A public power and water utility in an earthquake region runs overhead cranes in its turbine halls and pumping stations. A strong shock can make such a crane jump off its runway. The utility will tender for an anti-derailment rail claw: a unit that hangs under the crane's end carriage, between the wheels, and keeps the crane on its rail.

It must be ready at any moment, in a power cut too, with nobody acting, and must not hinder normal travel at up to 40 m/min. The halls are indoors and dusty, and the rails run dry. The utility's own fitters install it and replace worn parts with hand tools. The crane stays on its rail meanwhile, and welding on the crane is forbidden. Inspectors must be able to follow the strength calculation. Among offers that comply, price decides, so this is a middle-priced product.

The rail is JIS E 1103, 22 kg/m: 93.7 mm high, head 50.8 mm wide and 27 mm deep at the middle, its underside sloping 13°, web 10.7 mm. Joints are ground to steps of 2 mm or less, sideways and in height. Fishplates, bolts and clips end 55 mm above the rail's foot. The carriage has two bottom flanges, 9 mm thick, with their underside 387 mm above the rail's foot, give or take 2 mm. They have four 14 mm holes, 60 mm apart along the rail and 224 mm across it.

| Target | Value |
|---|---|
| Uplift held, per unit | 20 kN |
| Side load at the same time | 10 kN |
| Rail's sideways wander, either side of the unit's middle | 20 mm |
| Wheel lift before the crane is held | 8 mm at most |
| Room along / across the rail | 160 / 330 mm |
| Mass | 20 kg at most |
| Volume | 250 a year |

## Design

**A rail that wanders further than a toe can reach**

The unit has to act in a power cut with nobody there, so I rule out a driven clamp. It would need a sensor, stored energy and regular tests. Two passive claws that always enclose the rail head, with a gap all round, are ready by being there.

The simplest version fixes the claws to the carriage. With 20 mm of wander, each toe must then stay 5.35 + 20 = 25.35 mm from the middle to miss the web. The head's edge lies at 25.4 mm, so with the rail in the middle the toes catch nothing. The claws must follow the rail sideways.

I hang them on a slider that runs across the rail on two rods. One rod would be cheaper, but the slider could swing about it whenever the rail drags on the claws. Part of the wander may be a standing offset, for which I allow 7 mm. From there I want 15 mm either way, plus 1 mm for the welded frame's tolerance. That gives 23 mm each way from the middle.

**The gap round the head**

The throat is 59 mm wide, which leaves 4.1 mm on each side of the head. The toes stand 31 mm apart and overlap the head by 9.9 mm each when centred, and by 5.8 mm on the side the rail has moved away from. Their faces slope 13° like the head's underside and lie 5 mm below it. With the rail against one flank, that gap closes to 4.05 mm on the same side, so that one toe takes the whole 20 kN. I size each claw for this.

The claws end 59 mm above the rail's foot, 4 mm over the rail fastenings. That leaves a toe 6.3 mm thick at the tip and 10.2 mm at the root. Bending there is 20 kN × 10 mm / 1,040 mm³ = 192 MPa before the notch is counted. I estimate the notch peak at 345 MPa, still to be tested. S355 would have no reserve, so the claws are C45, milled from bar and tempered, which at this thickness assures a yield of 430 MPa.

At both ends of each flank a ramp, 3 mm deep over 17 mm, leads across joint steps. At 10° it pushes back along the rail with only 0.18 of its sideways push, friction aside. A 45° chamfer would push back just as hard as it pushes aside.

A one-piece hook could only go on at the rail's end. I therefore screw two claws to both faces of a hanger plate, from either side of the rail. Two M10 class 12.9 screws pass through one claw and the hanger into threads in the other. At 70 N·m they clamp with about 35 kN each. Friction alone (0.15 × 70 = 10.5 kN) doesn't hold 20 kN, so two 8 mm dowels take the uplift: 20 kN / (2 × 50 mm²) = 200 MPa in shear.

**What a sideways blow does to the rods**

The side load acts 86 mm below the rods and drives the slider to its stop. The couple is 10 kN × 86 mm = 860 N·m over 68.5 mm between bush centres, or 6.3 kN per bush. The rods fare worst if both toes share the uplift. That adds 5 kN per bush, and the worst bush carries 11.3 kN, 11 mm from the rod's middle. The rod's bending moment is 11.3 × 62 × 84 / 146 = 400 N·m. In a 25 mm rod that gives 260 MPa, and tempered C45 yields above 400. A 20 mm rod would see over 500 MPa. I buy hard-chromed rod to f7 and leave its running face as sold.

Four self-lubricating flanged bronze bushes, 25 × 28 × 21.5, sit in two steel sleeves welded through the hanger. The guide doesn't jam: at a bush friction of 0.17 it uses up 2 × 0.17 × 86 / 68.5 = 0.43 of the rail's push. At the end of travel the bush flanges meet the side plate, so only the bushes' friction reaches the parts that hold the rods.

The hanger is 16 mm S355. Side load bends it by 10 kN × 67 mm / 5,120 mm³ = 131 MPa. It is 120 mm long and clears the end plates by 2.5 mm at each end.

**The frame**

At 250 a year, a casting would carry a pattern's cost and fix the bolt holes, which other cranes may need elsewhere. I take laser-cut plate, welded in a jig. Two side plates, 125 × 225 × 10 in S355, are tied by end plates below and cross plates above. Over the 80 mm between these, each side plate bends under half the side load: 5 kN × 40 mm / 2,083 mm³ = 96 MPa. At 6 mm that would be 267 MPa. At 16 mm throughout, the plates would add 5 kg and break the mass limit.

The mounting plates stand outward so that the bolt heads can be reached from below. Gussets in line with the cross plates stiffen them: 35 mm wide on one side, 66 mm on the other. The overturning load is 10 kN × 307 / 224 = 13.7 kN. With 10 kN of uplift that makes 11.9 kN per bolt. At worst, prying at the shims' edge would triple this: 11.9 × 59 / 20 = 35 kN. An M12 class 10.9 bolt at 120 N·m clamps with about 50 kN. Nuts are locked in pairs.

A 12 mm pad and a 3 mm pack of shims fill the height to the flange. The 1 mm leaves have open slots and slide in past slackened bolts.

The rod seats are drilled to 25.5 mm before welding. Two mandrels hold them in line to 0.2 mm, and the rods float in what remains. Each rod end is stepped. On one side a welded 4 mm keeper sits over the step. On the other a 6 mm lock plate does the same with two M6 screws, so the rods can be drawn out.

**Getting on and off the rail**

In the shop, the frame is welded and painted. Hanger and sleeves are welded, bored together and painted, then bushes and dowels are pressed in. The slider goes up into the frame, the rods go through it, and the lock plate closes them in. On site the unit comes in over the rail from the side, without claws. It is bolted up, the claws are screwed on, and the toe gap is set with shims. There are no cables or hoses.

Rods can be drawn with the unit in place, while the hanger rests on the rail. New bushes mean taking the unit down, because the slider leaves the frame from below.

**Against the brief**

- Uplift and side load: not yet met. The changes named here come first, then a test. Before notches are counted, the toes, rods, hanger and side plates keep a factor of 1.5 on yield. The notch at the top of the end plates' welds doesn't: I estimate 320 MPa there against 355. This stays open: the end plates must get taller, or the utility must agree to the smaller factor, which it hasn't yet. I also ask for those welds to be inspected after an earthquake. The bored claw's neck is the next weak spot, estimated at 400 MPa, followed by the toes' notch at 345. Against 430 both miss that factor, so before release the claws need a stronger steel, such as tempered 42CrMo4. The test must also show how far the mounting plate bends at the bolts on the side with the narrow gussets, which end 1 mm past them. At the worst prying it would see 2 × (35 − 11.9) kN × 19 mm / 2,330 mm³ = 377 MPa there, and S235 yields at 235, so those gussets must first get longer or the plate thicker.
- Wander: met, 23 mm each way.
- Wheel lift: met, 5 mm, or 5.5 mm with the shim step. Wheel wear can add 1.8 mm before a leaf comes out, which makes 7.3 mm.
- Room: met, 145 × 292 mm.
- Mass: met, about 18 kg.
- Flange height: met, by adding or removing leaves: one to five of them suit 385 to 389 mm.
- Joint steps in height: met. The smallest gaps are about 3.5 mm at the toe and 3.8 mm above the head. Wheel wear closes the upper one, so leaves must come out as the wheels wear, each time before that gap is down to 2 mm. The first is due before the crane has sunk 3.8 − 2 = 1.8 mm.
- Joint steps sideways at 40 m/min: to be tested. The ramp moves the slider aside at 0.12 m/s.
- Rail fastenings: met, with only 3.5 mm to spare at the worst shim step, and 1.7 mm after 1.8 mm of wheel wear. A fishplate that reaches up under the head would hit the claws, so a test piece goes along the runway first.
- Power, no welding on the crane, crane left on its rail: met.
- Hand tools: met for claws, rods and shims. Changing the pressed-in bushes with hand tools is to be tested.
- Dust: to be tested, as the bushes have no seals.
- Strength calculation: met for the main sections, which are worked by hand. The notch estimates need a test.
- Volume and price: not costed.

design.py (build123d, millimetres) builds the pieces and their assembly, and ends with product, the parts list, where each made piece names the folder of its shop programs. Its other words: bodies: what moves as one, the first standing still; joins: how the copies of a body hold; joints: a tree, each at 0 in the pose drawn; holds_by: the pair that keeps a setting, or hand, or load; stops: copies that meet at the end of a range; order: each copy with the way it comes from, and how far; show: about six seconds of the product at work; stands: false if it is held, hung or bolted down; mounted: what a wall, door or bench holds; comes_out: pulls right out; prop: only held or worked on; part_of: the larger machine; carries: the load of its use; yearly: how many are made in a year; spec: the ratings, loads, sizes and flows of such a product; drives: what moves each axis; tools: tool points with their payload.

FILE: design.py
"""Bolt-on version: an earthquake catch whose claws enclose the runway rail of an overhead crane.

X runs along the rail, Y across it, Z up from the rail's foot.
"""
from math import cos, radians, tan

from build123d import *


# Rail: JIS E 1103, 22 kg/m; a short length with a flat crown
# The runway is made ready first, and a test piece of the claws' section is passed along it. Steps at joints are ground to 2 mm or less.
# Joints are welded, or their fishplates are changed for low ones: plates, bolts and rail clips end 55 above the rail's foot, 4 below the claws.
RAIL_HEIGHT = 93.7
RAIL_FOOT = 93.7
RAIL_HEAD = 50.8
RAIL_WEB = 10.7
RAIL_HEAD_DEPTH = 27
RAIL_FOOT_DEPTH = 16.7
RAIL_SLOPE = 13
RAIL_CORNER_R = 8
RAIL_WEB_R = 6.4
RAIL_EDGE_R = 1.6
RAIL_LENGTH = 320

# Welded frame
PLATE = 10
BODY_Z = 135
BODY_LENGTH = 125
BODY_WIDTH = 156
BODY_HEIGHT = 225
INSIDE_WIDTH = BODY_WIDTH - 2 * PLATE
TOP_Z = BODY_Z + BODY_HEIGHT
END_HEIGHT = 65
END_CORNER = 5
WELD_BEVEL = 5  # the groove for the corner weld; its bead is left out
RIB_HEIGHT = 80
RIB_SETBACK = 6
RIB_X = BODY_LENGTH / 2 - RIB_SETBACK - PLATE / 2
NARROW_GUSSET = dict(width=35, knee=56, toe=15)
WIDE_GUSSET = dict(width=66, knee=25, toe=20)

# Mounting to the end carriage
MOUNT_THICKNESS = 12
MOUNT_WIDTH = 90
MOUNT_SPAN = 292
MOUNT_CORNER_R = 2
BOLT_PITCH = 60
BOLT_SPAN = 224
BOLT_EDGE = (MOUNT_SPAN - BOLT_SPAN) / 2
BOLT_HOLE = 14
SHIM_THICKNESS = 1
SHIM_LEAVES = 3  # each leaf more or less sets the toe gap by its thickness
SHIM_WIDTH = 40
CARRIAGE_FLANGE = 9  # the crane's own, clamped between pads and upper washers
CARRIAGE_LENGTH = 160
SHIM_Z = TOP_Z + MOUNT_THICKNESS
PAD_Z = SHIM_Z + SHIM_LEAVES * SHIM_THICKNESS
CARRIAGE_Z = PAD_Z + MOUNT_THICKNESS

# Guide rods and their keepers
ROD_SIZE = 25  # stock hard-chromed rod, f7
ROD_D = ROD_SIZE - 0.03  # the middle of f7
ROD_SEAT = ROD_SIZE + 0.5  # the jig holds the seats in line to 0.2; the rods float in them and line up with the bushes
ROD_PITCH = 72
ROD_RISE = 31
ROD_Z = BODY_Z + ROD_RISE
ROD_CHAMFER = 2.5
ROD_FLAT = 1  # the step's floor, above the axis
ROD_END_PLAY = 0.5
KEEPER_LENGTH = 110
KEEPER_HEIGHT = 26
KEEPER_THICKNESS = 4
KEEPER_GAP = 0.5
KEEPER_Z = ROD_Z + ROD_FLAT + KEEPER_GAP
LOCK_PLATE_HEIGHT = 32
LOCK_PLATE_THICKNESS = 6
LOCK_SCREW_Z = ROD_Z + 22
LOCK_SCREW_HOLE = 6.6
ROD_LENGTH = BODY_WIDTH + 2 * KEEPER_THICKNESS
ROD_STEP = KEEPER_THICKNESS + ROD_END_PLAY
LEAD_IN = 0.5

# Slider
SLIDER_Y = -7  # where the slider stands in its travel, with the rail this far off the body's middle
WANDER = 16  # the least travel from there, either way: 15, and 1 for the welded frame's tolerance
FOLLOW = WANDER + abs(SLIDER_Y)  # travel each way from the body's middle
BUSH_D = 28  # ISO 3547 flanged wrapped bush, 25 x 28 x 21.5, for an H7 seat and an f7 rod
BUSH_GRIP = 0.05
BUSH_LENGTH = 21.5
BUSH_FLANGE_D = 35
BUSH_FLANGE = 1.5
BUSH_BEND_R = 1
BUSH_SEAT_CHAMFER = 1.2  # clears the flange's bend
HANGER_LENGTH = 120
SLEEVE_WELD_LAND = 5.5  # for a 4 mm fillet, between the sleeve's shoulder and the hanger's edge
SLEEVE_LENGTH = INSIDE_WIDTH - 2 * (FOLLOW + BUSH_FLANGE)
SLEEVE_D = HANGER_LENGTH - ROD_PITCH - 2 * SLEEVE_WELD_LAND
HANGER_EYE = 35
SLEEVE_PILOT = HANGER_EYE - 0.2
HANGER_THICKNESS = 16
HANGER_Z = 98
HANGER_CROWN = 30  # above the rods
HANGER_CROWN_R = 15
HANGER_LEAD = 3
SLEEVE_SHOULDER = (SLEEVE_LENGTH - HANGER_THICKNESS) / 2

# Claws: the throat takes the JIS 22 kg/m rail head; heights count from the hanger's lower edge
CLAW_LENGTH = 60
CLAW_SPAN = 99
CLAW_RISE = 32
CLAW_DROP = 39
CLAW_KNEE = 2
CLAW_KNEE_R = 10
CLAW_SHOULDER_ANGLE = 45
CLAW_HEEL = 8
CLAW_HEEL_R = 6
THROAT = 59
THROAT_R = 8
TOE_GAP = 31
RELIEF_DEPTH = 3  # the toe's root lies behind the flank, so that the rail's edge lands on the flat wherever it runs
RELIEF_HEIGHT = 8.5
RELIEF_R = 4
RELIEF_ANGLE = 30  # of its upper wall
FREE_LIFT = 5  # the crane jumps this far before the toes catch; 4 with the rail against a flank
CLAW_CHAMFER = 1.5  # round both ends of the throat
RAMP_DEPTH = 3  # the lead-in at each end of the flank takes a joint's side step
RAMP_ANGLE = 10  # flat enough to push the slider aside on a dry rail without locking it
RAMP_LENGTH = RAMP_DEPTH / tan(radians(RAMP_ANGLE))
RAMP_TOP = -5
SCREW_PITCH = 30
SCREW_RISE = 10
SCREW_HOLE = 11
SCREW_RECESS = 18
SCREW_SEAT = 27  # from the rail's middle
DOWEL_PITCH = 44
DOWEL_RISE = 22
DOWEL_HOLE = 8.2
DOWEL_DEPTH = 8
DOWEL_SEAT = 7.98  # reamed under size for a press fit

# Standard parts
BOLT_D, BOLT_LENGTH, BOLT_HEAD, BOLT_FLATS = 12, 70, 7.5, 18
NUT_HEIGHT = 10.8
WASHER_BORE, WASHER_D, WASHER_THICKNESS = 13, 24, 2.5
SCREW_D, SCREW_LENGTH, SCREW_HEAD_D, SCREW_KEY = 10, 55, 16, 8
SCREW_WASHER_BORE, SCREW_WASHER_THICKNESS = 10.5, 1.5
LOCK_SCREW_D, LOCK_SCREW_LENGTH, LOCK_SCREW_HEAD_D, LOCK_SCREW_KEY = 6, 16, 10, 5
LOCK_WASHER_BORE, LOCK_WASHER_THICKNESS = 6.4, 1
DOWEL_D, DOWEL_OVERSIZE, DOWEL_LENGTH = 8, 0.01, 30

ON_BASE = (Align.CENTER, Align.MIN)
UPWARD = (Align.CENTER, Align.CENTER, Align.MIN)
DOWNWARD = (Align.CENTER, Align.CENTER, Align.MAX)


def pair(pitch, y=0):
    """Two places, a pitch apart along X."""
    return [(-pitch / 2, y), (pitch / 2, y)]


def nearest(shapes, *point):
    return shapes.sort_by_distance(Vector(*point))[0]


def head_underside(y):
    """Height of the rail head's underside, y from the rail's middle."""
    return RAIL_HEIGHT - RAIL_HEAD_DEPTH + y * tan(radians(RAIL_SLOPE))


def make_side_plate():
    with BuildPart() as plate:
        with BuildSketch():
            Rectangle(BODY_LENGTH, BODY_HEIGHT, align=ON_BASE)
        extrude(amount=PLATE)
        with Locations(*pair(ROD_PITCH, ROD_RISE)):
            Hole(ROD_SEAT / 2)
        chamfer(plate.edges().filter_by(GeomType.CIRCLE), LEAD_IN)
    return plate.part


def make_tapped_side_plate():
    """The far side plate, which takes the lock plate's screws."""
    with BuildPart() as plate:
        add(make_side_plate())
        with Locations(*pair(ROD_PITCH, LOCK_SCREW_Z - BODY_Z)):
            Hole(LOCK_SCREW_D / 2)
    return plate.part


def make_end_plate():
    with BuildPart() as plate:
        with BuildSketch() as outline:
            Rectangle(BODY_WIDTH, END_HEIGHT, align=ON_BASE)
            chamfer(outline.vertices().group_by(Axis.Y)[0], END_CORNER)
        extrude(amount=PLATE)
        with BuildSketch(Plane.XZ) as bevelled:
            Rectangle(BODY_WIDTH, PLATE, align=ON_BASE)
            chamfer(bevelled.vertices().group_by(Axis.Y)[0], WELD_BEVEL)
        extrude(amount=-END_HEIGHT, mode=Mode.INTERSECT)
    return plate.part


def make_cross_plate():
    with BuildPart() as plate:
        with BuildSketch():
            Rectangle(INSIDE_WIDTH, RIB_HEIGHT, align=ON_BASE)
        extrude(amount=PLATE)
    return plate.part


def gusset(width, knee, toe):
    """The origin is the corner between side plate and mounting plate."""
    with BuildPart() as plate:
        with BuildSketch():
            Polygon((0, 0), (0, -RIB_HEIGHT), (toe, -RIB_HEIGHT), (width, -knee), (width, 0), align=None)
        extrude(amount=PLATE)
    return plate.part


def make_narrow_gusset():
    return gusset(**NARROW_GUSSET)


def make_wide_gusset():
    return gusset(**WIDE_GUSSET)


def make_mounting_plate():
    """The origin lies between the bolt holes; the outer edge is toward -Y."""
    with BuildPart() as plate:
        with BuildSketch() as outline:
            with Locations((0, -BOLT_EDGE)):
                Rectangle(BODY_LENGTH, MOUNT_WIDTH, align=ON_BASE)
            fillet(outline.vertices(), MOUNT_CORNER_R)
        extrude(amount=MOUNT_THICKNESS)
        with Locations(*pair(BOLT_PITCH)):
            Hole(BOLT_HOLE / 2)
    return plate.part


def make_pad():
    """The mounting plate's twin, clamped between the shims and the carriage."""
    return make_mounting_plate()


def make_shim():
    """One leaf of the pack that sets the toe gap. It slides in from outside, past the slackened bolts."""
    with BuildPart() as shim:
        with BuildSketch():
            Rectangle(BODY_LENGTH, SHIM_WIDTH)
            with Locations(*pair(BOLT_PITCH)):  # open slots
                Circle(BOLT_HOLE / 2, mode=Mode.SUBTRACT)
                Rectangle(BOLT_HOLE, SHIM_WIDTH, align=ON_BASE, mode=Mode.SUBTRACT)
        extrude(amount=SHIM_THICKNESS)
    return shim.part


def make_keeper():
    """Welded over the finished seats, where it meets the near steps of both rods, so that they neither turn nor walk out."""
    with BuildPart() as keeper:
        with BuildSketch():
            Rectangle(KEEPER_LENGTH, KEEPER_HEIGHT, align=ON_BASE)
        extrude(amount=KEEPER_THICKNESS)
    return keeper.part


def make_lock_plate():
    """The keeper of the far side. It unscrews, so that rods and bushes can be changed."""
    with BuildPart() as plate:
        with BuildSketch():
            Rectangle(KEEPER_LENGTH, LOCK_PLATE_HEIGHT, align=ON_BASE)
        extrude(amount=LOCK_PLATE_THICKNESS)
        with Locations(*pair(ROD_PITCH, LOCK_SCREW_Z - KEEPER_Z)):
            Hole(LOCK_SCREW_HOLE / 2)
    return plate.part


def make_guide_rod():
    """One diameter from end to end, so that it slides out through bushes and seats."""
    with BuildPart() as rod:
        Cylinder(ROD_D / 2, ROD_LENGTH)
        chamfer(rod.edges().filter_by(GeomType.CIRCLE), ROD_CHAMFER)
        with Locations(*[(0, ROD_FLAT, end * ROD_LENGTH / 2) for end in (-1, 1)]):
            Box(ROD_SIZE, ROD_SIZE, 2 * ROD_STEP, align=(Align.CENTER, Align.MIN, Align.CENTER), mode=Mode.SUBTRACT)
    return rod.part


def make_hanger():
    """Hangs from the sleeves and spaces the claws. The origin is the middle of its lower edge."""
    eye_rise = ROD_Z - HANGER_Z
    with BuildPart() as hanger:
        with BuildSketch() as outline:
            Rectangle(HANGER_LENGTH, eye_rise + HANGER_CROWN, align=ON_BASE)
            fillet(outline.vertices().group_by(Axis.Y)[-1], HANGER_CROWN_R)
            chamfer(outline.vertices().group_by(Axis.Y)[0], HANGER_LEAD)
        extrude(amount=HANGER_THICKNESS)
        for places, d in ((pair(ROD_PITCH, eye_rise), HANGER_EYE), (pair(SCREW_PITCH, SCREW_RISE), SCREW_HOLE), (pair(DOWEL_PITCH, DOWEL_RISE), DOWEL_SEAT)):
            with Locations(Plane.XY.offset(HANGER_THICKNESS)), Locations(*places):
                CounterSinkHole(d / 2, d / 2 + LEAD_IN, counter_sink_angle=90)
    return hanger.part


def make_sleeve():
    """Carries two bushes; its shoulder stops on the hanger."""
    with BuildPart() as sleeve:
        Cylinder(SLEEVE_PILOT / 2, SLEEVE_LENGTH, align=UPWARD)
        Cylinder(SLEEVE_D / 2, SLEEVE_SHOULDER, align=UPWARD)
        ends = sleeve.edges().filter_by(GeomType.CIRCLE).group_by(Axis.Z)
        chamfer(ends[0] + ends[-1], LEAD_IN)
        Hole(BUSH_D / 2)
        chamfer(sleeve.edges().filter_by(GeomType.CIRCLE).group_by(SortBy.RADIUS)[0], BUSH_SEAT_CHAMFER)
    return sleeve.part


def toe_top(y):
    """Height of the toe's catching face above the hanger's lower edge."""
    return head_underside(y) - FREE_LIFT - HANGER_Z


CLAW_SHOULDER = CLAW_SPAN / 2 - (CLAW_RISE + CLAW_KNEE) * tan(radians(CLAW_SHOULDER_ANGLE))
FLANK = THROAT / 2
RELIEF_FLOOR = FLANK + RELIEF_DEPTH
RELIEF_TOP = toe_top(FLANK) + RELIEF_HEIGHT
# Corners (from the rail's middle, height, radius), clockwise: the back, then the throat
CLAW_BACK = [
    (HANGER_THICKNESS / 2, CLAW_RISE, 0),
    (CLAW_SHOULDER, CLAW_RISE, 0),
    (CLAW_SPAN / 2, -CLAW_KNEE, CLAW_KNEE_R),
    (CLAW_SPAN / 2, CLAW_HEEL - CLAW_DROP, CLAW_HEEL_R),
    (CLAW_SPAN / 2 - CLAW_HEEL, -CLAW_DROP, CLAW_HEEL_R),
]
CLAW_TOE = [(TOE_GAP / 2, -CLAW_DROP, 0), (TOE_GAP / 2, toe_top(TOE_GAP / 2), 0)]
CLAW_RELIEF = [
    (RELIEF_FLOOR, toe_top(RELIEF_FLOOR), RELIEF_R),
    (RELIEF_FLOOR, RELIEF_TOP - RELIEF_DEPTH * tan(radians(RELIEF_ANGLE)), RELIEF_R),
    (FLANK, RELIEF_TOP, 0),
]
CLAW_ROOF = [(FLANK, 0, THROAT_R), (HANGER_THICKNESS / 2, 0, 0)]
CLAW_THROAT = CLAW_TOE + CLAW_RELIEF + CLAW_ROOF


def claw(tapped):
    """X along the rail, Y outward from the rail's middle, Z up from the hanger's lower edge."""
    corners = CLAW_BACK + CLAW_THROAT
    joint_face = Plane.XZ.offset(-HANGER_THICKNESS / 2)
    with BuildPart() as hook:
        with BuildSketch(Plane.YZ) as profile:
            Polygon(*[(y, z) for y, z, _ in reversed(corners)], align=None)
            for y, z, radius in corners:
                if radius:
                    fillet(nearest(profile.vertices(), y, z), radius)
        extrude(amount=CLAW_LENGTH / 2, both=True)
        ends = hook.edges().group_by(Axis.X)
        chamfer([e for e in ends[0] + ends[-1] if e.center().Y < RELIEF_FLOOR + LEAD_IN and LEAD_IN - CLAW_DROP < e.center().Z < LEAD_IN], CLAW_CHAMFER)

        # A ramp at both ends of the flank leads over rail joints; it runs out into the relief
        ramp_height = RAMP_TOP - toe_top(FLANK) - RELIEF_R
        for end in (-1, 1):
            foot = Plane((end * (CLAW_LENGTH / 2 - RAMP_LENGTH), FLANK, RAMP_TOP), x_dir=(0, 0, 1), z_dir=(RAMP_LENGTH, end * RAMP_DEPTH, 0))
            with BuildSketch(foot) as ramp:
                Rectangle(ramp_height, 2 * RELIEF_R, align=(Align.MAX, Align.MIN))
                fillet(nearest(ramp.vertices(), 0, 0), RELIEF_R)
            extrude(amount=end * CLAW_LENGTH / 2, mode=Mode.SUBTRACT)

        screw_hole = SCREW_D if tapped else SCREW_HOLE
        with Locations(joint_face), Locations(*pair(SCREW_PITCH, SCREW_RISE)):
            CounterSinkHole(screw_hole / 2, screw_hole / 2 + LEAD_IN, counter_sink_angle=90)
        with Locations(joint_face), Locations(*pair(DOWEL_PITCH, DOWEL_RISE)):
            CounterSinkHole(DOWEL_HOLE / 2, DOWEL_HOLE / 2 + LEAD_IN, DOWEL_DEPTH, counter_sink_angle=90)
        if not tapped:
            with BuildSketch(Plane.XZ.offset(-SCREW_SEAT)):
                with Locations(*pair(SCREW_PITCH, SCREW_RISE)):
                    Circle(SCREW_RECESS / 2)
            extrude(amount=-CLAW_SPAN / 2, mode=Mode.SUBTRACT)
    return hook.part


def make_tapped_claw():
    return claw(tapped=True)


def make_bored_claw():
    return claw(tapped=False)


def make_bush():
    """The origin is under the flange."""
    with BuildPart() as bush:
        Cylinder(BUSH_FLANGE_D / 2, BUSH_FLANGE, align=UPWARD)
        Cylinder((BUSH_D + BUSH_GRIP) / 2, BUSH_LENGTH - BUSH_FLANGE, align=DOWNWARD)
        chamfer(bush.edges().sort_by(Axis.Z)[0], LEAD_IN)
        fillet(bush.edges().filter_by(GeomType.CIRCLE).filter_by_position(Axis.Z, 0, 0).sort_by(SortBy.RADIUS)[0], BUSH_BEND_R)
        Hole(ROD_SIZE / 2)
        fillet(bush.edges().group_by(Axis.Z)[-1].sort_by(SortBy.RADIUS)[0], BUSH_BEND_R + BUSH_FLANGE)
    return bush.part


def hexagon(height):
    """The body of an M12 head or nut, with its corners turned off at 30 degrees."""
    flat, corner = BOLT_FLATS / 2, BOLT_FLATS / 2 / cos(radians(30)) + LEAD_IN
    drop = (corner - flat + LEAD_IN) * tan(radians(30))
    with BuildPart() as body:
        with BuildSketch():
            RegularPolygon(flat, 6, major_radius=False)
        extrude(amount=height)
        with BuildSketch(Plane.XZ):
            Polygon((0, 0), (flat - LEAD_IN, 0), (corner, drop), (corner, height - drop), (flat - LEAD_IN, height), (0, height), align=None)
        revolve(axis=Axis.Z, mode=Mode.INTERSECT)
    return body.part


def make_bolt():
    with BuildPart() as bolt:
        add(hexagon(BOLT_HEAD))
        Cylinder(BOLT_D / 2, BOLT_LENGTH, align=DOWNWARD)
        chamfer(bolt.edges().sort_by(Axis.Z)[0], 2 * LEAD_IN)
    return bolt.part


def make_nut():
    with BuildPart() as nut:
        add(hexagon(NUT_HEIGHT))
        Hole(BOLT_D / 2)
    return nut.part


def ring(bore, d, thickness):
    with BuildPart() as washer:
        Cylinder(d / 2, thickness, align=UPWARD)
        Hole(bore / 2)
    return washer.part


def make_washer():
    return ring(WASHER_BORE, WASHER_D, WASHER_THICKNESS)


def make_claw_washer():
    """A serrated safety washer, pressed flat and drawn without its teeth"""
    return ring(SCREW_WASHER_BORE, SCREW_HEAD_D, SCREW_WASHER_THICKNESS)


def make_lock_washer():
    """A serrated safety washer, pressed flat and drawn without its teeth"""
    return ring(LOCK_WASHER_BORE, LOCK_SCREW_HEAD_D, LOCK_WASHER_THICKNESS)


def cap_screw(d, length, head_d, key):
    with BuildPart() as screw:
        Cylinder(head_d / 2, d, align=UPWARD)
        Cylinder(d / 2, length, align=DOWNWARD)
        rims = screw.edges().filter_by(GeomType.CIRCLE).sort_by(Axis.Z)
        chamfer([rims[0], rims[-1]], d / 10)
        with BuildSketch(Plane.XY.offset(d)):
            RegularPolygon(key / 2, 6, major_radius=False)
        extrude(amount=-d / 2, mode=Mode.SUBTRACT)
    return screw.part


def make_claw_screw():
    return cap_screw(SCREW_D, SCREW_LENGTH, SCREW_HEAD_D, SCREW_KEY)


def make_lock_screw():
    return cap_screw(LOCK_SCREW_D, LOCK_SCREW_LENGTH, LOCK_SCREW_HEAD_D, LOCK_SCREW_KEY)


def make_dowel():
    with BuildPart() as dowel:
        Cylinder((DOWEL_D + DOWEL_OVERSIZE) / 2, DOWEL_LENGTH, align=UPWARD)
        chamfer(dowel.edges().filter_by(GeomType.CIRCLE), LEAD_IN)
    return dowel.part


def make_carriage_flange():
    """The crane's, not the unit's: of the carriage only the strip of its bottom flange over each pad is drawn"""
    with BuildPart() as flange:
        with BuildSketch(), Locations((0, -BOLT_EDGE)):
            Rectangle(CARRIAGE_LENGTH, MOUNT_WIDTH, align=ON_BASE)
        extrude(amount=CARRIAGE_FLANGE)
        with Locations(*pair(BOLT_PITCH)):
            Hole(BOLT_HOLE / 2)
    return flange.part


def make_rail():
    def foot_top(y):
        return RAIL_FOOT_DEPTH - y * tan(radians(RAIL_SLOPE))

    foot, web, head = RAIL_FOOT / 2, RAIL_WEB / 2, RAIL_HEAD / 2
    half = [
        (foot, 0, RAIL_EDGE_R),
        (foot, foot_top(foot), RAIL_EDGE_R),
        (web, foot_top(web), RAIL_WEB_R),
        (web, head_underside(web), RAIL_WEB_R),
        (head, head_underside(head), RAIL_EDGE_R),
        (head, RAIL_HEIGHT, RAIL_CORNER_R),
    ]
    corners = half + [(-y, z, radius) for y, z, radius in reversed(half)]
    with BuildPart() as rail:
        with BuildSketch(Plane.YZ) as profile:
            Polygon(*[(y, z) for y, z, _ in corners], align=None)
            for y, z, radius in corners:
                fillet(nearest(profile.vertices(), y, z), radius)
        extrude(amount=RAIL_LENGTH / 2, both=True)
    return rail.part


if __name__ == "__main__":
    end_plate, cross_plate = make_end_plate(), make_cross_plate()
    narrow_gusset, wide_gusset = make_narrow_gusset(), make_wide_gusset()
    mounting_plate, shim, pad, carriage_flange = make_mounting_plate(), make_shim(), make_pad(), make_carriage_flange()
    guide_rod, sleeve, bush, dowel = make_guide_rod(), make_sleeve(), make_bush(), make_dowel()
    bolt, nut, washer = make_bolt(), make_nut(), make_washer()
    claw_screw, claw_washer, lock_screw, lock_washer = make_claw_screw(), make_claw_washer(), make_lock_screw(), make_lock_washer()

    near, far = sides = [Rot(0, 0, 0), Rot(0, 0, 180)]
    upright = Rot(90, 0, 0)  # a flat piece stands along the rail, its thickness toward -Y
    across = Rot(0, 0, 90) * upright  # it stands across the rail, its thickness toward +X
    gusset_places = [Pos(x - PLATE / 2, BODY_WIDTH / 2, TOP_Z) * across for x in (-RIB_X, RIB_X)]
    mounts = [side * Pos(0, -BOLT_SPAN / 2) for side in sides]
    bolt_places = [mount * Pos(x, y) for mount in mounts for x, y in pair(BOLT_PITCH)]
    nut_z = CARRIAGE_Z + CARRIAGE_FLANGE + WASHER_THICKNESS
    slider = Pos(0, SLIDER_Y, HANGER_Z)
    sleeve_places = [Pos(x, SLIDER_Y, ROD_Z) for x, _ in pair(ROD_PITCH)]
    side_place = Pos(0, -INSIDE_WIDTH / 2, BODY_Z) * upright
    keeper_place = Pos(0, -BODY_WIDTH / 2, KEEPER_Z) * upright
    lock_seats = [Pos(x, BODY_WIDTH / 2 + LOCK_PLATE_THICKNESS, z) * far * upright for x, z in pair(ROD_PITCH, LOCK_SCREW_Z)]
    claw_seats = [slider * Pos(x, SCREW_SEAT, z) * far * upright for x, z in pair(SCREW_PITCH, SCREW_RISE)]

    assembly = Compound(children=[
        near * side_place * make_side_plate(),  # Side plate-1
        far * side_place * make_tapped_side_plate(),  # Tapped side plate-1
        *[side * Pos(BODY_LENGTH / 2, 0, BODY_Z) * across * end_plate for side in sides],  # End plate
        *[side * Pos(RIB_X - PLATE / 2, 0, TOP_Z - RIB_HEIGHT) * across * cross_plate for side in sides],  # Cross plate
        *[far * place * narrow_gusset for place in gusset_places],  # Narrow gusset
        *[place * wide_gusset for place in gusset_places],  # Wide gusset
        *[mount * Pos(Z=TOP_Z) * mounting_plate for mount in mounts],  # Mounting plate
        *[mount * Pos(Z=SHIM_Z + leaf * SHIM_THICKNESS) * shim for leaf in range(SHIM_LEAVES) for mount in mounts],  # Shim
        *[mount * Pos(Z=PAD_Z) * pad for mount in mounts],  # Pad
        *[place * Pos(Z=TOP_Z - WASHER_THICKNESS) * Rot(180, 0, 0) * bolt for place in bolt_places],  # Bolt
        *[place * Pos(Z=z - WASHER_THICKNESS) * washer for z in (TOP_Z, nut_z) for place in bolt_places],  # Washer
        *[place * Pos(Z=z) * nut for z in (nut_z, nut_z + NUT_HEIGHT) for place in bolt_places],  # Nut
        *[Pos(x, 0, ROD_Z) * upright * guide_rod for x, _ in pair(ROD_PITCH)],  # Guide rod
        near * keeper_place * make_keeper(),  # Keeper-1
        far * keeper_place * make_lock_plate(),  # Lock plate-1
        *[seat * lock_washer for seat in lock_seats],  # Lock washer
        *[seat * Pos(Z=LOCK_WASHER_THICKNESS) * lock_screw for seat in lock_seats],  # Lock screw
        slider * Pos(Y=HANGER_THICKNESS / 2) * upright * make_hanger(),  # Hanger-1
        *[place * far * Pos(Y=SLEEVE_LENGTH / 2) * upright * sleeve for place in sleeve_places],  # Sleeve
        *[place * side * Pos(Y=-SLEEVE_LENGTH / 2) * upright * bush for side in sides for place in sleeve_places],  # Bush
        *[slider * Pos(x, DOWEL_LENGTH / 2, z) * upright * dowel for x, z in pair(DOWEL_PITCH, DOWEL_RISE)],  # Dowel
        slider * far * make_tapped_claw(),  # Tapped claw-1
        slider * make_bored_claw(),  # Bored claw-1
        *[seat * claw_washer for seat in claw_seats],  # Claw washer
        *[seat * Pos(Z=SCREW_WASHER_THICKNESS) * claw_screw for seat in claw_seats],  # Claw screw
        *[mount * Pos(Z=CARRIAGE_Z) * carriage_flange for mount in mounts],  # Carriage flange
        Pos(Y=SLIDER_Y) * make_rail(),  # Rail-1
    ])


def copies(name, *numbers):
    return [f"{name}-{n}" for n in numbers]


def step(names, way, travel):
    return {"put": names, "from": way, "travel": travel}


def painted(folder, material):
    return {"folder": folder, "material": material, "finish": "#ee7420 paint"}


UP, DOWN, NEAR, FAR, FRONT, REAR = [0, 0, 1], [0, 0, -1], [0, -1, 0], [0, 1, 0], [1, 0, 0], [-1, 0, 0]
S235, S355, C45 = "mild steel S235", "structural steel S355", "steel C45"
SIDES = ["Side plate-1", "Tapped side plate-1"]
CLAWS = ["Tapped claw-1", "Bored claw-1"]
RAIL_TRAVEL = (RAIL_LENGTH - HANGER_LENGTH) / 2
TOE_MIDDLE = (TOE_GAP + THROAT) / 4
UPLIFT, SIDE_LOAD = 20000, 10000

product = {
    "name": "Bolt-on anti-derailment rail claw",
    "yearly": 250,
    "part_of": "overhead crane",
    "stands": False,
    # The carriage's flange holds the unit: the bolts pass through it and clamp it between the pads and the upper washers
    "mounted": copies("Carriage flange", 1, 2) + copies("Pad", 1, 2) + copies("Bolt", 1, 2, 3, 4) + copies("Washer", 5, 6, 7, 8),
    "pieces": {
        "Side plate": painted("side_plate", S355),
        "Tapped side plate": painted("tapped_side_plate", S355),
        "End plate": painted("end_plate", S355),
        "Cross plate": painted("cross_plate", S355),
        "Narrow gusset": painted("narrow_gusset", S355),
        "Wide gusset": painted("wide_gusset", S355),
        "Mounting plate": painted("mounting_plate", S235),
        "Shim": {"folder": "shim", "material": S235, "finish": "zinc steel"},
        "Pad": painted("pad", S235),
        "Keeper": painted("keeper", S235),
        "Lock plate": painted("lock_plate", S235),
        "Guide rod": {"folder": "guide_rod", "material": C45, "finish": "chrome"},  # the rod is sold tempered, ground and chromed
        "Hanger": painted("hanger", S355),
        "Sleeve": painted("sleeve", S355),
        "Tapped claw": painted("tapped_claw", C45),
        "Bored claw": painted("bored_claw", C45),
        "Bush": {"bought": f"self-lubricating wrapped bronze flanged bush ISO 3547 {ROD_SIZE}x{BUSH_D}x{BUSH_LENGTH}", "material": "phosphor bronze", "finish": "bronze", "grams": 27},
        "Dowel": {"bought": f"hardened dowel pin ISO 8734 A {DOWEL_D}m6x{DOWEL_LENGTH}", "material": "bearing steel 100Cr6", "finish": "steel", "grams": 12},
        "Claw screw": {"bought": f"ISO4762 M{SCREW_D}x{SCREW_LENGTH}", "finish": "blackened steel"},  # class 12.9, 70 N m
        "Claw washer": {"bought": f"serrated safety washer VS {SCREW_D}", "material": "spring steel", "finish": "blackened steel", "grams": 1.3},
        "Lock screw": {"bought": f"ISO4762 M{LOCK_SCREW_D}x{LOCK_SCREW_LENGTH}", "finish": "blackened steel"},  # class 8.8, 9 N m
        "Lock washer": {"bought": f"serrated safety washer VS {LOCK_SCREW_D}", "material": "spring steel", "finish": "blackened steel", "grams": 0.4},
        "Bolt": {"bought": f"ISO4017 M{BOLT_D}x{BOLT_LENGTH}", "finish": "blackened steel"},  # class 10.9, 120 N m
        "Washer": {"bought": f"ISO7089 M{BOLT_D}", "finish": "blackened steel"},  # 300 HV
        "Nut": {"bought": f"ISO4032 M{BOLT_D}", "finish": "blackened steel"},  # class 10, locked in pairs
        "Carriage flange": {"bought": "bottom flange of the crane's end carriage", "material": S235, "finish": "#8a8478 paint", "prop": True},
        "Rail": {"bought": "runway rail JIS E 1103 22 kg/m", "material": C45, "finish": "#9a9c90 paint", "prop": True},  # rail steel
    },
    "bodies": {
        "frame": SIDES,
        "slider": ["Hanger-1", *CLAWS, *copies("Sleeve", 1, 2), *copies("Bush", 1, 2, 3, 4), *copies("Dowel", 1, 2), *copies("Claw washer", 1, 2), *copies("Claw screw", 1, 2)],
        "rail": ["Rail-1"],
    },
    # The side plates are drilled before welding. In the jig two mandrels hold their seats in line and carry the keeper; they draw out on the far side.
    # MAG welds, all made before painting: 5 mm fillets and the end plates' bevels; 4 mm round the sleeves.
    # The rods pry at the keeper's lower edge, so its 4 mm fillet runs along the top, down both ends, and for 35 along that edge, midway between the rods.
    # Gussets meet the mounting plates with a fillet on their outer faces only, clear of the washers.
    "joins": [
        *[[plate, side, "weld"] for plate in copies("End plate", 1, 2) + copies("Cross plate", 1, 2) for side in SIDES],
        *[[plate, side, "weld"] for plate, side in zip(copies("Mounting plate", 1, 2), SIDES)],
        *[[rib, plate, "weld"] for name, *plates in zip(("Narrow gusset", "Wide gusset"), SIDES, copies("Mounting plate", 1, 2)) for rib in copies(name, 1, 2) for plate in plates],
        ["Keeper-1", "Side plate-1", "weld"],
        *[[name, "Hanger-1", "weld"] for name in copies("Sleeve", 1, 2)],
        *[[name, f"Sleeve-{n}", "press"] for n in (1, 2) for name in copies("Bush", n, n + 2)],
        *[[name, "Hanger-1", "press"] for name in copies("Dowel", 1, 2)],
    ],
    "joints": [
        # The rail's flanks lead the slider sideways, once they have crossed their gap
        {"name": "follow", "type": "slide", "on": "frame", "moves": "slider", "at": [0, SLIDER_Y, ROD_Z], "axis": FAR,
         "range": [-FOLLOW - SLIDER_Y, FOLLOW - SLIDER_Y], "holds_by": "load"},
        # The rail is also free sideways by its gap, and downward by FREE_LIFT until the toes catch
        {"name": "travel", "type": "slide", "on": "slider", "moves": "rail", "at": [0, SLIDER_Y, RAIL_HEIGHT], "axis": REAR,
         "range": [-RAIL_TRAVEL, RAIL_TRAVEL], "comes_out": True, "holds_by": "load"},
    ],
    "drives": [],  # passive: the crane and the rail move it; it has no supply, cable or sensor
    "tools": [{"on": "Hanger-1", "at": [0, SLIDER_Y, RAIL_HEIGHT], "payload_kg": 0}],  # it carries nothing until the crane jumps
    # The side load goes through the leading bushes' flanges, squeezed between sleeve and side plate, not through their press fits or the rods' keepers
    "stops": [
        {"joint": "follow", "at": -FOLLOW - SLIDER_Y, "between": ["Bush-1", "Side plate-1"]},
        {"joint": "follow", "at": FOLLOW - SLIDER_Y, "between": ["Bush-3", "Tapped side plate-1"]},
    ],
    "order": [
        {"put": ["Tapped side plate-1"]},
        step(copies("Cross plate", 1, 2), NEAR, 30),
        step(["Side plate-1"], NEAR, 30),
        step(["End plate-1"], FRONT, 30),
        step(["End plate-2"], REAR, 30),
        step(copies("Mounting plate", 1, 2), UP, 30),
        step(copies("Narrow gusset", 1, 2), NEAR, 80),
        step(copies("Wide gusset", 1, 2), FAR, 80),
        step(["Keeper-1"], NEAR, 80),
        {"group": "slider", "steps": [
            {"put": ["Hanger-1"]},
            step(copies("Sleeve", 1, 2), NEAR, 70),
            step(copies("Bush", 1, 2), NEAR, 40),
            step(copies("Bush", 3, 4), FAR, 40),
            step(copies("Dowel", 1, 2), NEAR, 40),
        ]},
        step(["@slider"], DOWN, 80),
        step(copies("Guide rod", 1, 2), FAR, 180),
        step(["Lock plate-1"], FAR, 60),
        step(copies("Lock washer", 1, 2), FAR, 80),
        step(copies("Lock screw", 1, 2), FAR, 100),
        *[step(copies("Shim", 2 * leaf + 1, 2 * leaf + 2), UP, 50 + 10 * leaf) for leaf in range(SHIM_LEAVES)],
        step(copies("Pad", 1, 2), UP, 90),
        step(copies("Carriage flange", 1, 2), UP, 100),
        step(copies("Washer", 1, 2, 3, 4), DOWN, 90),
        step(copies("Bolt", 1, 2, 3, 4), DOWN, 90),
        step(copies("Washer", 5, 6, 7, 8), UP, 110),
        step(copies("Nut", 1, 2, 3, 4), UP, 125),
        step(copies("Nut", 5, 6, 7, 8), UP, 140),
        step(["Rail-1"], DOWN, 160),  # on site rail and carriage are there first, and the unit comes in between them from the side
        step(["Tapped claw-1"], NEAR, 80),
        step(["Bored claw-1"], FAR, 80),
        step(copies("Claw washer", 1, 2), FAR, 100),
        step(copies("Claw screw", 1, 2), FAR, 120),
    ],
    "show": [
        {"move": {"travel": RAIL_TRAVEL, "follow": FOLLOW - SLIDER_Y}, "seconds": 1.5},
        {"move": {"travel": 0, "follow": -FOLLOW - SLIDER_Y}, "seconds": 1.5},
        {"move": {"travel": -RAIL_TRAVEL, "follow": FOLLOW - SLIDER_Y}, "seconds": 1.5},
        {"move": {"travel": 0, "follow": 0}, "seconds": 1.5},
    ],
    "carries": [{"on": CLAWS, "newtons": UPLIFT}],
    "spec": {
        "grams": 17500,
        "size": [BODY_LENGTH + 2 * PLATE, MOUNT_SPAN, None],
        "loads": [
            # A side load holds the rail against one flank, and that claw's toe then takes the whole uplift
            *[{"on": name, "newtons": UPLIFT, "way": DOWN, "at": [0, SLIDER_Y + side * TOE_MIDDLE, HANGER_Z + toe_top(TOE_MIDDLE)]} for name, side in zip(CLAWS, (-1, 1))],
            *[{"on": name, "newtons": SIDE_LOAD, "way": [0, side, 0], "at": [0, SLIDER_Y + side * FLANK, RAIL_HEIGHT - RAIL_HEAD_DEPTH / 2]} for name, side in zip(CLAWS, (-1, 1))],
        ],
    },
}
